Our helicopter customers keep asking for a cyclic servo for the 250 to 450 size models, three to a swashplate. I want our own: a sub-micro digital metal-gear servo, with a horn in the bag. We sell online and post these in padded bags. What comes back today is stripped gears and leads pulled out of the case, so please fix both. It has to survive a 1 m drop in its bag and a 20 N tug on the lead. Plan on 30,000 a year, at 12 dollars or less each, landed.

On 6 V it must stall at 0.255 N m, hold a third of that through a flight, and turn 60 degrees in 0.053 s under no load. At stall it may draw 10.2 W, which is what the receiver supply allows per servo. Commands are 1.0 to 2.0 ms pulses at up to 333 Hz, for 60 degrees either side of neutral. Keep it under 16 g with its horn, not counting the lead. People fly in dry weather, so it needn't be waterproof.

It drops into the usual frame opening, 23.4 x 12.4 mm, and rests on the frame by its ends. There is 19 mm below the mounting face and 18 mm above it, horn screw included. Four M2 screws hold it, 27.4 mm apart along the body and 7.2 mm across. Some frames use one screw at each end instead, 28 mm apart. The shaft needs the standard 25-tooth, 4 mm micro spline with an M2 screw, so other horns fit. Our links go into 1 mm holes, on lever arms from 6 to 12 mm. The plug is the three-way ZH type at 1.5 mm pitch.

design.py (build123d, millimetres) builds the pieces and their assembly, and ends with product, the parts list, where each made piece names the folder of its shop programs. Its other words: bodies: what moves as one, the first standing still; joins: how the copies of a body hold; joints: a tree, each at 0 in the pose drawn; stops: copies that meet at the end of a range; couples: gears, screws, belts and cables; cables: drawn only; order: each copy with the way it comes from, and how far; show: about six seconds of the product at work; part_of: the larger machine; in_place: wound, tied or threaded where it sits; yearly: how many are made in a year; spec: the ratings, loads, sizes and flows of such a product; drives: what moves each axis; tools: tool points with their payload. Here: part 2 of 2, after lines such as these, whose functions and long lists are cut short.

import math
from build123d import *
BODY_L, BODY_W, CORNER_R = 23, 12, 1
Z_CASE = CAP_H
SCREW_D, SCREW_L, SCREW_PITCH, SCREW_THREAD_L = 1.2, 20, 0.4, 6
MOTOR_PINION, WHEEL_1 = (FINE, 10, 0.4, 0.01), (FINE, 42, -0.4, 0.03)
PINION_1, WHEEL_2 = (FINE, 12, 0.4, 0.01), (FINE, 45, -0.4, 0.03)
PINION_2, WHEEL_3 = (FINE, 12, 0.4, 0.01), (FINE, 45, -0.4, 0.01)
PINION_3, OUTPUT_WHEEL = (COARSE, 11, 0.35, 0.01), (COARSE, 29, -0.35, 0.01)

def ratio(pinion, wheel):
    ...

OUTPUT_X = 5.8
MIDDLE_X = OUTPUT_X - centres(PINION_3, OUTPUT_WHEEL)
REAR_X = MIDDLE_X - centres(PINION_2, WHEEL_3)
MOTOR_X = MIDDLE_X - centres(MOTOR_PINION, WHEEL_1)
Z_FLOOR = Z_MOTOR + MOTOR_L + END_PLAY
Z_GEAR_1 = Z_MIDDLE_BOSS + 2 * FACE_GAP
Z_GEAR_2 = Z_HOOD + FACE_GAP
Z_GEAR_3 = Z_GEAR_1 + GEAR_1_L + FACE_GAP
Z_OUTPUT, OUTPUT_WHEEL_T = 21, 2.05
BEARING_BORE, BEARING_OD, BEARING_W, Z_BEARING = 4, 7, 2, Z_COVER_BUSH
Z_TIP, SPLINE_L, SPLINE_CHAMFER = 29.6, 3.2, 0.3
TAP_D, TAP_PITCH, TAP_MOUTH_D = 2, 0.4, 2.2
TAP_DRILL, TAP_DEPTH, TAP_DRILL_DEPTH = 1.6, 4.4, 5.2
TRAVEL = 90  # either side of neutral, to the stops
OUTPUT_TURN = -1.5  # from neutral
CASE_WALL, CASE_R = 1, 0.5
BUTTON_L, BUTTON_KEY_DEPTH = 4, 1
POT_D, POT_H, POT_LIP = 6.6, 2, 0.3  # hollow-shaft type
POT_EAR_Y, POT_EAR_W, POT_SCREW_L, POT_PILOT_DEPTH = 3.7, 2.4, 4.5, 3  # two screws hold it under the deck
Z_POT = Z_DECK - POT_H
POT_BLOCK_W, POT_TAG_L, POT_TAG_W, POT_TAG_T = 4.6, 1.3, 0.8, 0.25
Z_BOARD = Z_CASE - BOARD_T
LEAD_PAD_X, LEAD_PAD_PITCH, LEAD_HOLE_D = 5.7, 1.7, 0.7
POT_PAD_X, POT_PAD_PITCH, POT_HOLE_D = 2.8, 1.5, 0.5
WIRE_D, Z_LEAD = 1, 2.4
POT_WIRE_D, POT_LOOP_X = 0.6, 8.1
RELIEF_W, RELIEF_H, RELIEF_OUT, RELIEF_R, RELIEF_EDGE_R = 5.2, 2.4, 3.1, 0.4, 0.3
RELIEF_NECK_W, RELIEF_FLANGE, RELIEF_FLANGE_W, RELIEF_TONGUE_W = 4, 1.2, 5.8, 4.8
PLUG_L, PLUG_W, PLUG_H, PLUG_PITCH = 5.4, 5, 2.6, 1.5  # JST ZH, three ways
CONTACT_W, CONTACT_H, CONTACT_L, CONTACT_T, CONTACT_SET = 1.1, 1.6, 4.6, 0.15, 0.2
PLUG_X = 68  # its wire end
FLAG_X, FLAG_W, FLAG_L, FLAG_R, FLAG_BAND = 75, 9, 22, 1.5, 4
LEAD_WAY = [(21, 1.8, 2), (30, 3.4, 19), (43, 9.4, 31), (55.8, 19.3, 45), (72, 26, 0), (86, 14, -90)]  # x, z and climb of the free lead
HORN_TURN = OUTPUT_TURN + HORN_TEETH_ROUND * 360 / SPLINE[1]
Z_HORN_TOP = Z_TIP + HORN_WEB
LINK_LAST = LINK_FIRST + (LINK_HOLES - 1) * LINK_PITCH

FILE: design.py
def lead_wire(k, finish):
    """One wire of the flat lead, from its pad under the board through the relief to the plug."""
    under_board = Z_BOARD - WIRE_D / 2
    way = [*LEAD_WAY, (FLAG_X + FLAG_BAND / 2, PLUG_H / 2, 180), (FLAG_X - FLAG_BAND / 2, PLUG_H / 2, 180)]
    return {"d": WIRE_D, "finish": finish, "through": [
        ["case", [LEAD_PAD_X, k * LEAD_PAD_PITCH, under_board], [1, 0, -0.15]],
        ["case", [BODY_L / 2 - CASE_WALL - RELIEF_FLANGE, k * WIRE_D, Z_LEAD], [1, 0, 0]],
        ["case", [BODY_L / 2 + RELIEF_OUT, k * WIRE_D, Z_LEAD], [1, 0, 0]],
        *[["case", [x, k * WIRE_D, z], [math.cos(math.radians(a)), 0, math.sin(math.radians(a))]] for x, z, a in way],
        ["case", [PLUG_X - 2 * CONTACT_SET, k * PLUG_PITCH, PLUG_H / 2], [-1, 0, 0]]]}


def potentiometer_wire(k, finish):
    """From a tag to the board, 20 long and folded into the bay, so that both ends are soldered in the open."""
    tag_x, bend = OUTPUT_X - POT_D / 2 - POT_TAG_L + POT_WIRE_D / 2, (Z_POT - Z_CASE) / 4
    way = [(tag_x, Z_POT, 0, -1), (tag_x + bend, Z_POT - bend, 1, 0), (POT_LOOP_X, Z_POT - bend, 1, 0), (POT_LOOP_X + bend, Z_POT - 2 * bend, 0, -1),
           (POT_LOOP_X, Z_CASE + bend, -1, 0), (POT_PAD_X + bend, Z_CASE + bend, -1, 0), (POT_PAD_X, Z_CASE, 0, -1)]
    return {"d": POT_WIRE_D, "finish": finish, "through": [["case", [x, k * POT_PAD_PITCH, z], [dx, 0, dz]] for x, z, dx, dz in way]}


def hinge(name, x, z):
    return {"name": name, "type": "hinge", "on": "case", "moves": name, "at": [x, 0, z], "axis": [0, 0, 1]}


UP, DOWN = [0, 0, 1], [0, 0, -1]
MOTOR = "coreless motor 10 x 12, knurled shaft 1, plastic end cap with keyed pins, 6 V, 34000 rpm, 2.7 mNm and 1.7 A at stall"
BEARING = "ball bearing MR74, 4 x 7 x 2"
POTENTIOMETER = "hollow-shaft servo potentiometer 5k linear, 220 degrees, D hole 1.5, two ears"
PLUG = "JST ZH plug, 3 ways, 1.5 pitch, with crimp contacts"
NYLON, GEAR_STEEL, BRASS = "PA6-GF30", "case-hardening steel 16MnCr5", "brass C360"
CASE_SCREWS = [f"Case screw-{n}" for n in range(1, 5)]

product = {
    "name": "Sub-micro digital metal-gear servo",
    "yearly": 30000,
    "part_of": "model helicopter",
    "pieces": {
        "Gear cover": {"folder": "gear_cover", "material": NYLON, "finish": "black plastic"},
        "Gear deck": {"folder": "gear_deck", "material": NYLON, "finish": "black plastic"},
        "Middle case": {"folder": "middle_case", "material": "aluminium 6063-T6", "finish": "aluminium"},
        "Bottom cap": {"folder": "bottom_cap", "material": NYLON, "finish": "black plastic"},
        "Lead relief": {"folder": "lead_relief", "material": "rubber NBR", "finish": "black rubber"},
        "Motor pinion": {"folder": "motor_pinion", "material": BRASS, "finish": "brass"},
        "First gear": {"folder": "first_gear", "material": GEAR_STEEL, "finish": "steel"},
        "Second gear": {"folder": "second_gear", "material": GEAR_STEEL, "finish": "steel"},
        "Third gear": {"folder": "third_gear", "material": GEAR_STEEL, "finish": "steel"},
        "Output gear": {"folder": "output_gear", "material": GEAR_STEEL, "finish": "nickel",
                        "threads": [{"male": False, "d": TAP_D, "pitch": TAP_PITCH, "from": [0, 0, Z_TIP - Z_OUTPUT], "to": [0, 0, Z_TIP - Z_OUTPUT - TAP_DEPTH]}]},
        "Output bush": {"folder": "output_bush", "material": BRASS, "finish": "brass"},
        "Deck bush": {"folder": "deck_bush", "material": BRASS, "finish": "brass"},
        "Cover bush": {"folder": "cover_bush", "material": BRASS, "finish": "brass"},
        "Horn": {"folder": "horn", "material": "PA6", "finish": "white plastic"},
        "Control board": {"folder": "control_board", "material": "FR4", "finish": "green"},
        "Insulating film": {"folder": "insulating_film", "material": "PET", "finish": "clear"},
        "Top label": {"folder": "top_label", "material": "PET", "finish": "black plastic"},
        "Side label": {"folder": "side_label", "material": "PET", "finish": "clear"},
        "Motor": {"bought": MOTOR, "material": "steel, nickel plated", "finish": "nickel", "grams": 3.5},
        "Motor shaft": {"bought": MOTOR, "material": "stainless steel", "finish": "steel", "grams": 0.08},
        "Potentiometer": {"bought": POTENTIOMETER, "material": "PBT with carbon track", "finish": "dark green plastic", "grams": 0.16},
        "Potentiometer rotor": {"bought": POTENTIOMETER, "material": "acetal (POM)", "finish": "white plastic", "grams": 0.02},
        "Potentiometer screw": {"bought": "thread-forming pan head screw 1.2 x 4.5, cross recess", "material": "steel", "finish": "nickel",
                                "threads": [{"male": True, "d": SCREW_D, "pitch": -SCREW_PITCH, "from": [0, 0, 0], "to": [0, 0, -POT_SCREW_L]}]},
        "Bearing inner ring": {"bought": BEARING, "material": "bearing steel", "finish": "steel", "grams": 0.08},
        "Bearing outer ring": {"bought": BEARING, "material": "bearing steel", "finish": "steel", "grams": 0.15},
        "Middle pin": {"bought": "hardened and ground miniature shaft 1.2 f6 x 9", "material": "hardened steel", "finish": "steel"},
        "Rear pin": {"bought": "hardened and ground miniature shaft 1.2 f6 x 6", "material": "hardened steel", "finish": "steel"},
        "Case screw": {"bought": "thread-forming pan head screw 1.2 x 20, cross recess", "material": "steel", "finish": "nickel",
                       "threads": [{"male": True, "d": SCREW_D, "pitch": -SCREW_PITCH, "from": [0, 0, SCREW_THREAD_L - SCREW_L], "to": [0, 0, -SCREW_L]}]},
        "Horn screw": {"bought": "button head socket screw M2 x 4, head 3.9 x 1.4, with locking patch", "material": "steel", "finish": "blackened steel",
                       "threads": [{"male": True, "d": TAP_D, "pitch": TAP_PITCH, "from": [0, 0, 0], "to": [0, 0, -BUTTON_L]}]},
        "Horn washer": {"bought": "small washer ISO 7092 M2", "material": "steel", "finish": "blackened steel"},
        "Plug housing": {"bought": PLUG, "material": "PA66", "finish": "white plastic", "grams": 0.06},
        "Plug contact": {"bought": PLUG, "material": "phosphor bronze, tinned", "finish": "tin", "grams": 0.02},
        "Flag label": {"bought": "self-adhesive cable flag 22 x 9", "material": "PET", "finish": "white plastic"},
    },
    "bodies": {
        "case": ["Middle case-1"],
        "output": ["Output gear-1", "Bearing inner ring-1", "Potentiometer rotor-1", "Horn-1", "Horn washer-1", "Horn screw-1"],
        "third gear": ["Third gear-1"],
        "second gear": ["Second gear-1"],
        "first gear": ["First gear-1"],
        "rotor": ["Motor shaft-1", "Motor pinion-1"],
    },
    "joins": [
        ["Motor pinion-1", "Motor shaft-1", "press"],
        ["Bearing inner ring-1", "Output gear-1", "press"],
        ["Bearing outer ring-1", "Gear cover-1", "press"],
        ["Potentiometer rotor-1", "Output gear-1", "press"],
        ["Output bush-1", "Gear deck-1", "press"],
        ["Deck bush-1", "Gear deck-1", "press"],
        ["Cover bush-1", "Gear cover-1", "press"],
        ["Middle pin-1", "Cover bush-1", "press"],
        ["Rear pin-1", "Gear cover-1", "press"],
        ["Motor-1", "Middle case-1", "glue"],
        ["Motor-1", "Control board-1", "solder"],
        ["Insulating film-1", "Control board-1", "glue"],
        ["Top label-1", "Gear cover-1", "glue"],
        ["Side label-1", "Middle case-1", "glue"],
    ],
    "joints": [
        {**hinge("output", OUTPUT_X, Z_BEARING), "range": [-TRAVEL - OUTPUT_TURN, TRAVEL - OUTPUT_TURN]},
        hinge("third gear", MIDDLE_X, Z_GEAR_3),
        hinge("second gear", REAR_X, Z_GEAR_2),
        hinge("first gear", MIDDLE_X, Z_GEAR_1),
        hinge("rotor", MOTOR_X, Z_FLOOR),
    ],
    "stops": [{"joint": "output", "at": side * TRAVEL - OUTPUT_TURN, "between": ["Output gear-1", "Gear deck-1"]} for side in (-1, 1)],
    "couples": [
        {"follows": "third gear", "drive": "output", "ratio": ratio(PINION_3, OUTPUT_WHEEL), "between": ["Third gear-1", "Output gear-1"]},
        {"follows": "second gear", "drive": "third gear", "ratio": ratio(PINION_2, WHEEL_3), "between": ["Second gear-1", "Third gear-1"]},
        {"follows": "first gear", "drive": "second gear", "ratio": ratio(PINION_1, WHEEL_2), "between": ["First gear-1", "Second gear-1"]},
        {"follows": "rotor", "drive": "first gear", "ratio": ratio(MOTOR_PINION, WHEEL_1), "between": ["Motor pinion-1", "First gear-1"]},
    ],
    # Free play at the output is about 1 degree, from the backlash of the teeth and from bores, pins and journals.
    # At 6 V, against the drag of its greased train, it turns 60 degrees within 0.053 s; it stalls at 0.255 N m and gives a third of that continuously.
    "drives": [{"joint": "output", "by": ["Motor-1", "Motor shaft-1"], "rated": 0.085, "peak": 0.255, "speed": 1130, "brake": False}],
    "tools": [{"on": "Horn-1", "payload_kg": 1.9,
               "at": [OUTPUT_X + LINK_LAST * math.cos(math.radians(HORN_TURN)), LINK_LAST * math.sin(math.radians(HORN_TURN)), Z_HORN_TOP]}],
    # Rail V+: 4.8 to 6 V from the receiver, red and black wires, 10 mA at rest, 0.2 A running, 1.7 A stalled; it feeds the MOSFET bridge Q1 to Q4 (5 A) and the regulator U2.
    # Rail 3.3 V: from U2, 10 mA, for the potentiometer and the controller U1, which drives the low gates directly and the high ones through Q5 and Q6.
    # Motor: the bridge's two outputs, through its two terminals soldered into the board at J2. No brake, fan or stop button.
    # Potentiometer: three wires to the board, wiper to U1's converter. Command pulse: orange wire through R1 to U1's timer.
    "cables": [lead_wire(-1, "orange plastic"), lead_wire(0, "red plastic"), lead_wire(1, "black plastic"),
               potentiometer_wire(-1, "red plastic"), potentiometer_wire(0, "white plastic"), potentiometer_wire(1, "black plastic")],
    # The gearbox is built upside down in its cover; the stem finds its bush first, and leads the deck onto lip and pins.
    # Motor and wires are soldered to the board outside the case. The motor's glue sets only after the case screws are tight, so deck and cap set its place and angle.
    # The potentiometer's wires are soldered to its tags with the gearbox held 12 above the case, and fold in as it is lowered.
    # The lead comes with its plug crimped on, and is bonded into the relief before it is soldered
    "order": [
        {"put": ["Middle case-1"]},
        {"group": "drive", "steps": [
            {"put": ["Control board-1"]},
            {"put": ["Insulating film-1"], "from": UP, "travel": 5},
            {"group": "motor", "steps": [
                {"put": ["Motor-1", "Motor shaft-1"]},
                {"put": ["Motor pinion-1"], "from": UP, "travel": 5}]},
            {"put": ["@motor"], "from": UP, "travel": 5}]},
        {"put": ["@drive"], "from": DOWN, "travel": 18},
        {"put": ["Lead relief-1"], "from": DOWN, "travel": 6},
        {"put": ["Bottom cap-1"], "from": DOWN, "travel": 6},
        {"group": "gearbox", "steps": [
            {"put": ["Gear cover-1"]},
            {"put": ["Cover bush-1"], "from": DOWN, "travel": 10},
            {"put": ["Middle pin-1", "Rear pin-1"], "from": DOWN, "travel": 10},
            {"group": "output", "steps": [
                {"put": ["Output gear-1"]},
                {"put": ["Bearing inner ring-1", "Bearing outer ring-1"], "from": UP, "travel": 10}]},
            {"put": ["@output"], "from": DOWN, "travel": 16},
            *[{"put": [f"{n} gear-1"], "from": DOWN, "travel": 14} for n in ("Third", "Second", "First")],
            {"group": "deck", "steps": [
                {"put": ["Gear deck-1"]},
                {"put": ["Deck bush-1"], "from": UP, "travel": 8},
                {"put": ["Output bush-1"], "from": DOWN, "travel": 6}]},
            {"put": ["@deck"], "from": DOWN, "travel": 14},
            {"put": ["Potentiometer-1", "Potentiometer rotor-1"], "from": DOWN, "travel": 5},
            {"put": ["Potentiometer screw-1", "Potentiometer screw-2"], "from": DOWN, "travel": 7}]},
        {"put": ["@gearbox"], "from": UP, "travel": 12},
        {"put": CASE_SCREWS, "from": DOWN, "travel": 22},
        {"put": ["Top label-1"], "from": UP, "travel": 8},
        {"put": ["Side label-1"], "from": [0, -1, 0], "travel": 5},
        {"put": ["Horn-1"], "from": UP, "travel": 6},
        {"put": ["Horn washer-1"], "from": UP, "travel": 4},
        {"put": ["Horn screw-1"], "from": UP, "travel": 7},
        {"put": ["Plug housing-1", "Plug contact-1", "Plug contact-2", "Plug contact-3"], "from": UP, "travel": 10},
        {"put": ["Flag label-1"], "in_place": "wound"},
    ],
    "show": [{"move": {"output": 60}, "seconds": 1}, {"move": {"output": -60}, "seconds": 1.5}, {"move": {"output": 20}, "seconds": 0.7},
             {"move": {"output": -20}, "seconds": 0.5}, {"move": {"output": 85}, "seconds": 1.3}, {"move": {"output": 0}, "seconds": 1}],
    "spec": {"grams": 13.4, "volts": 6, "watts": 10.2, "loads": [{"joint": "output", "newton_metres": 0.255}]},
}
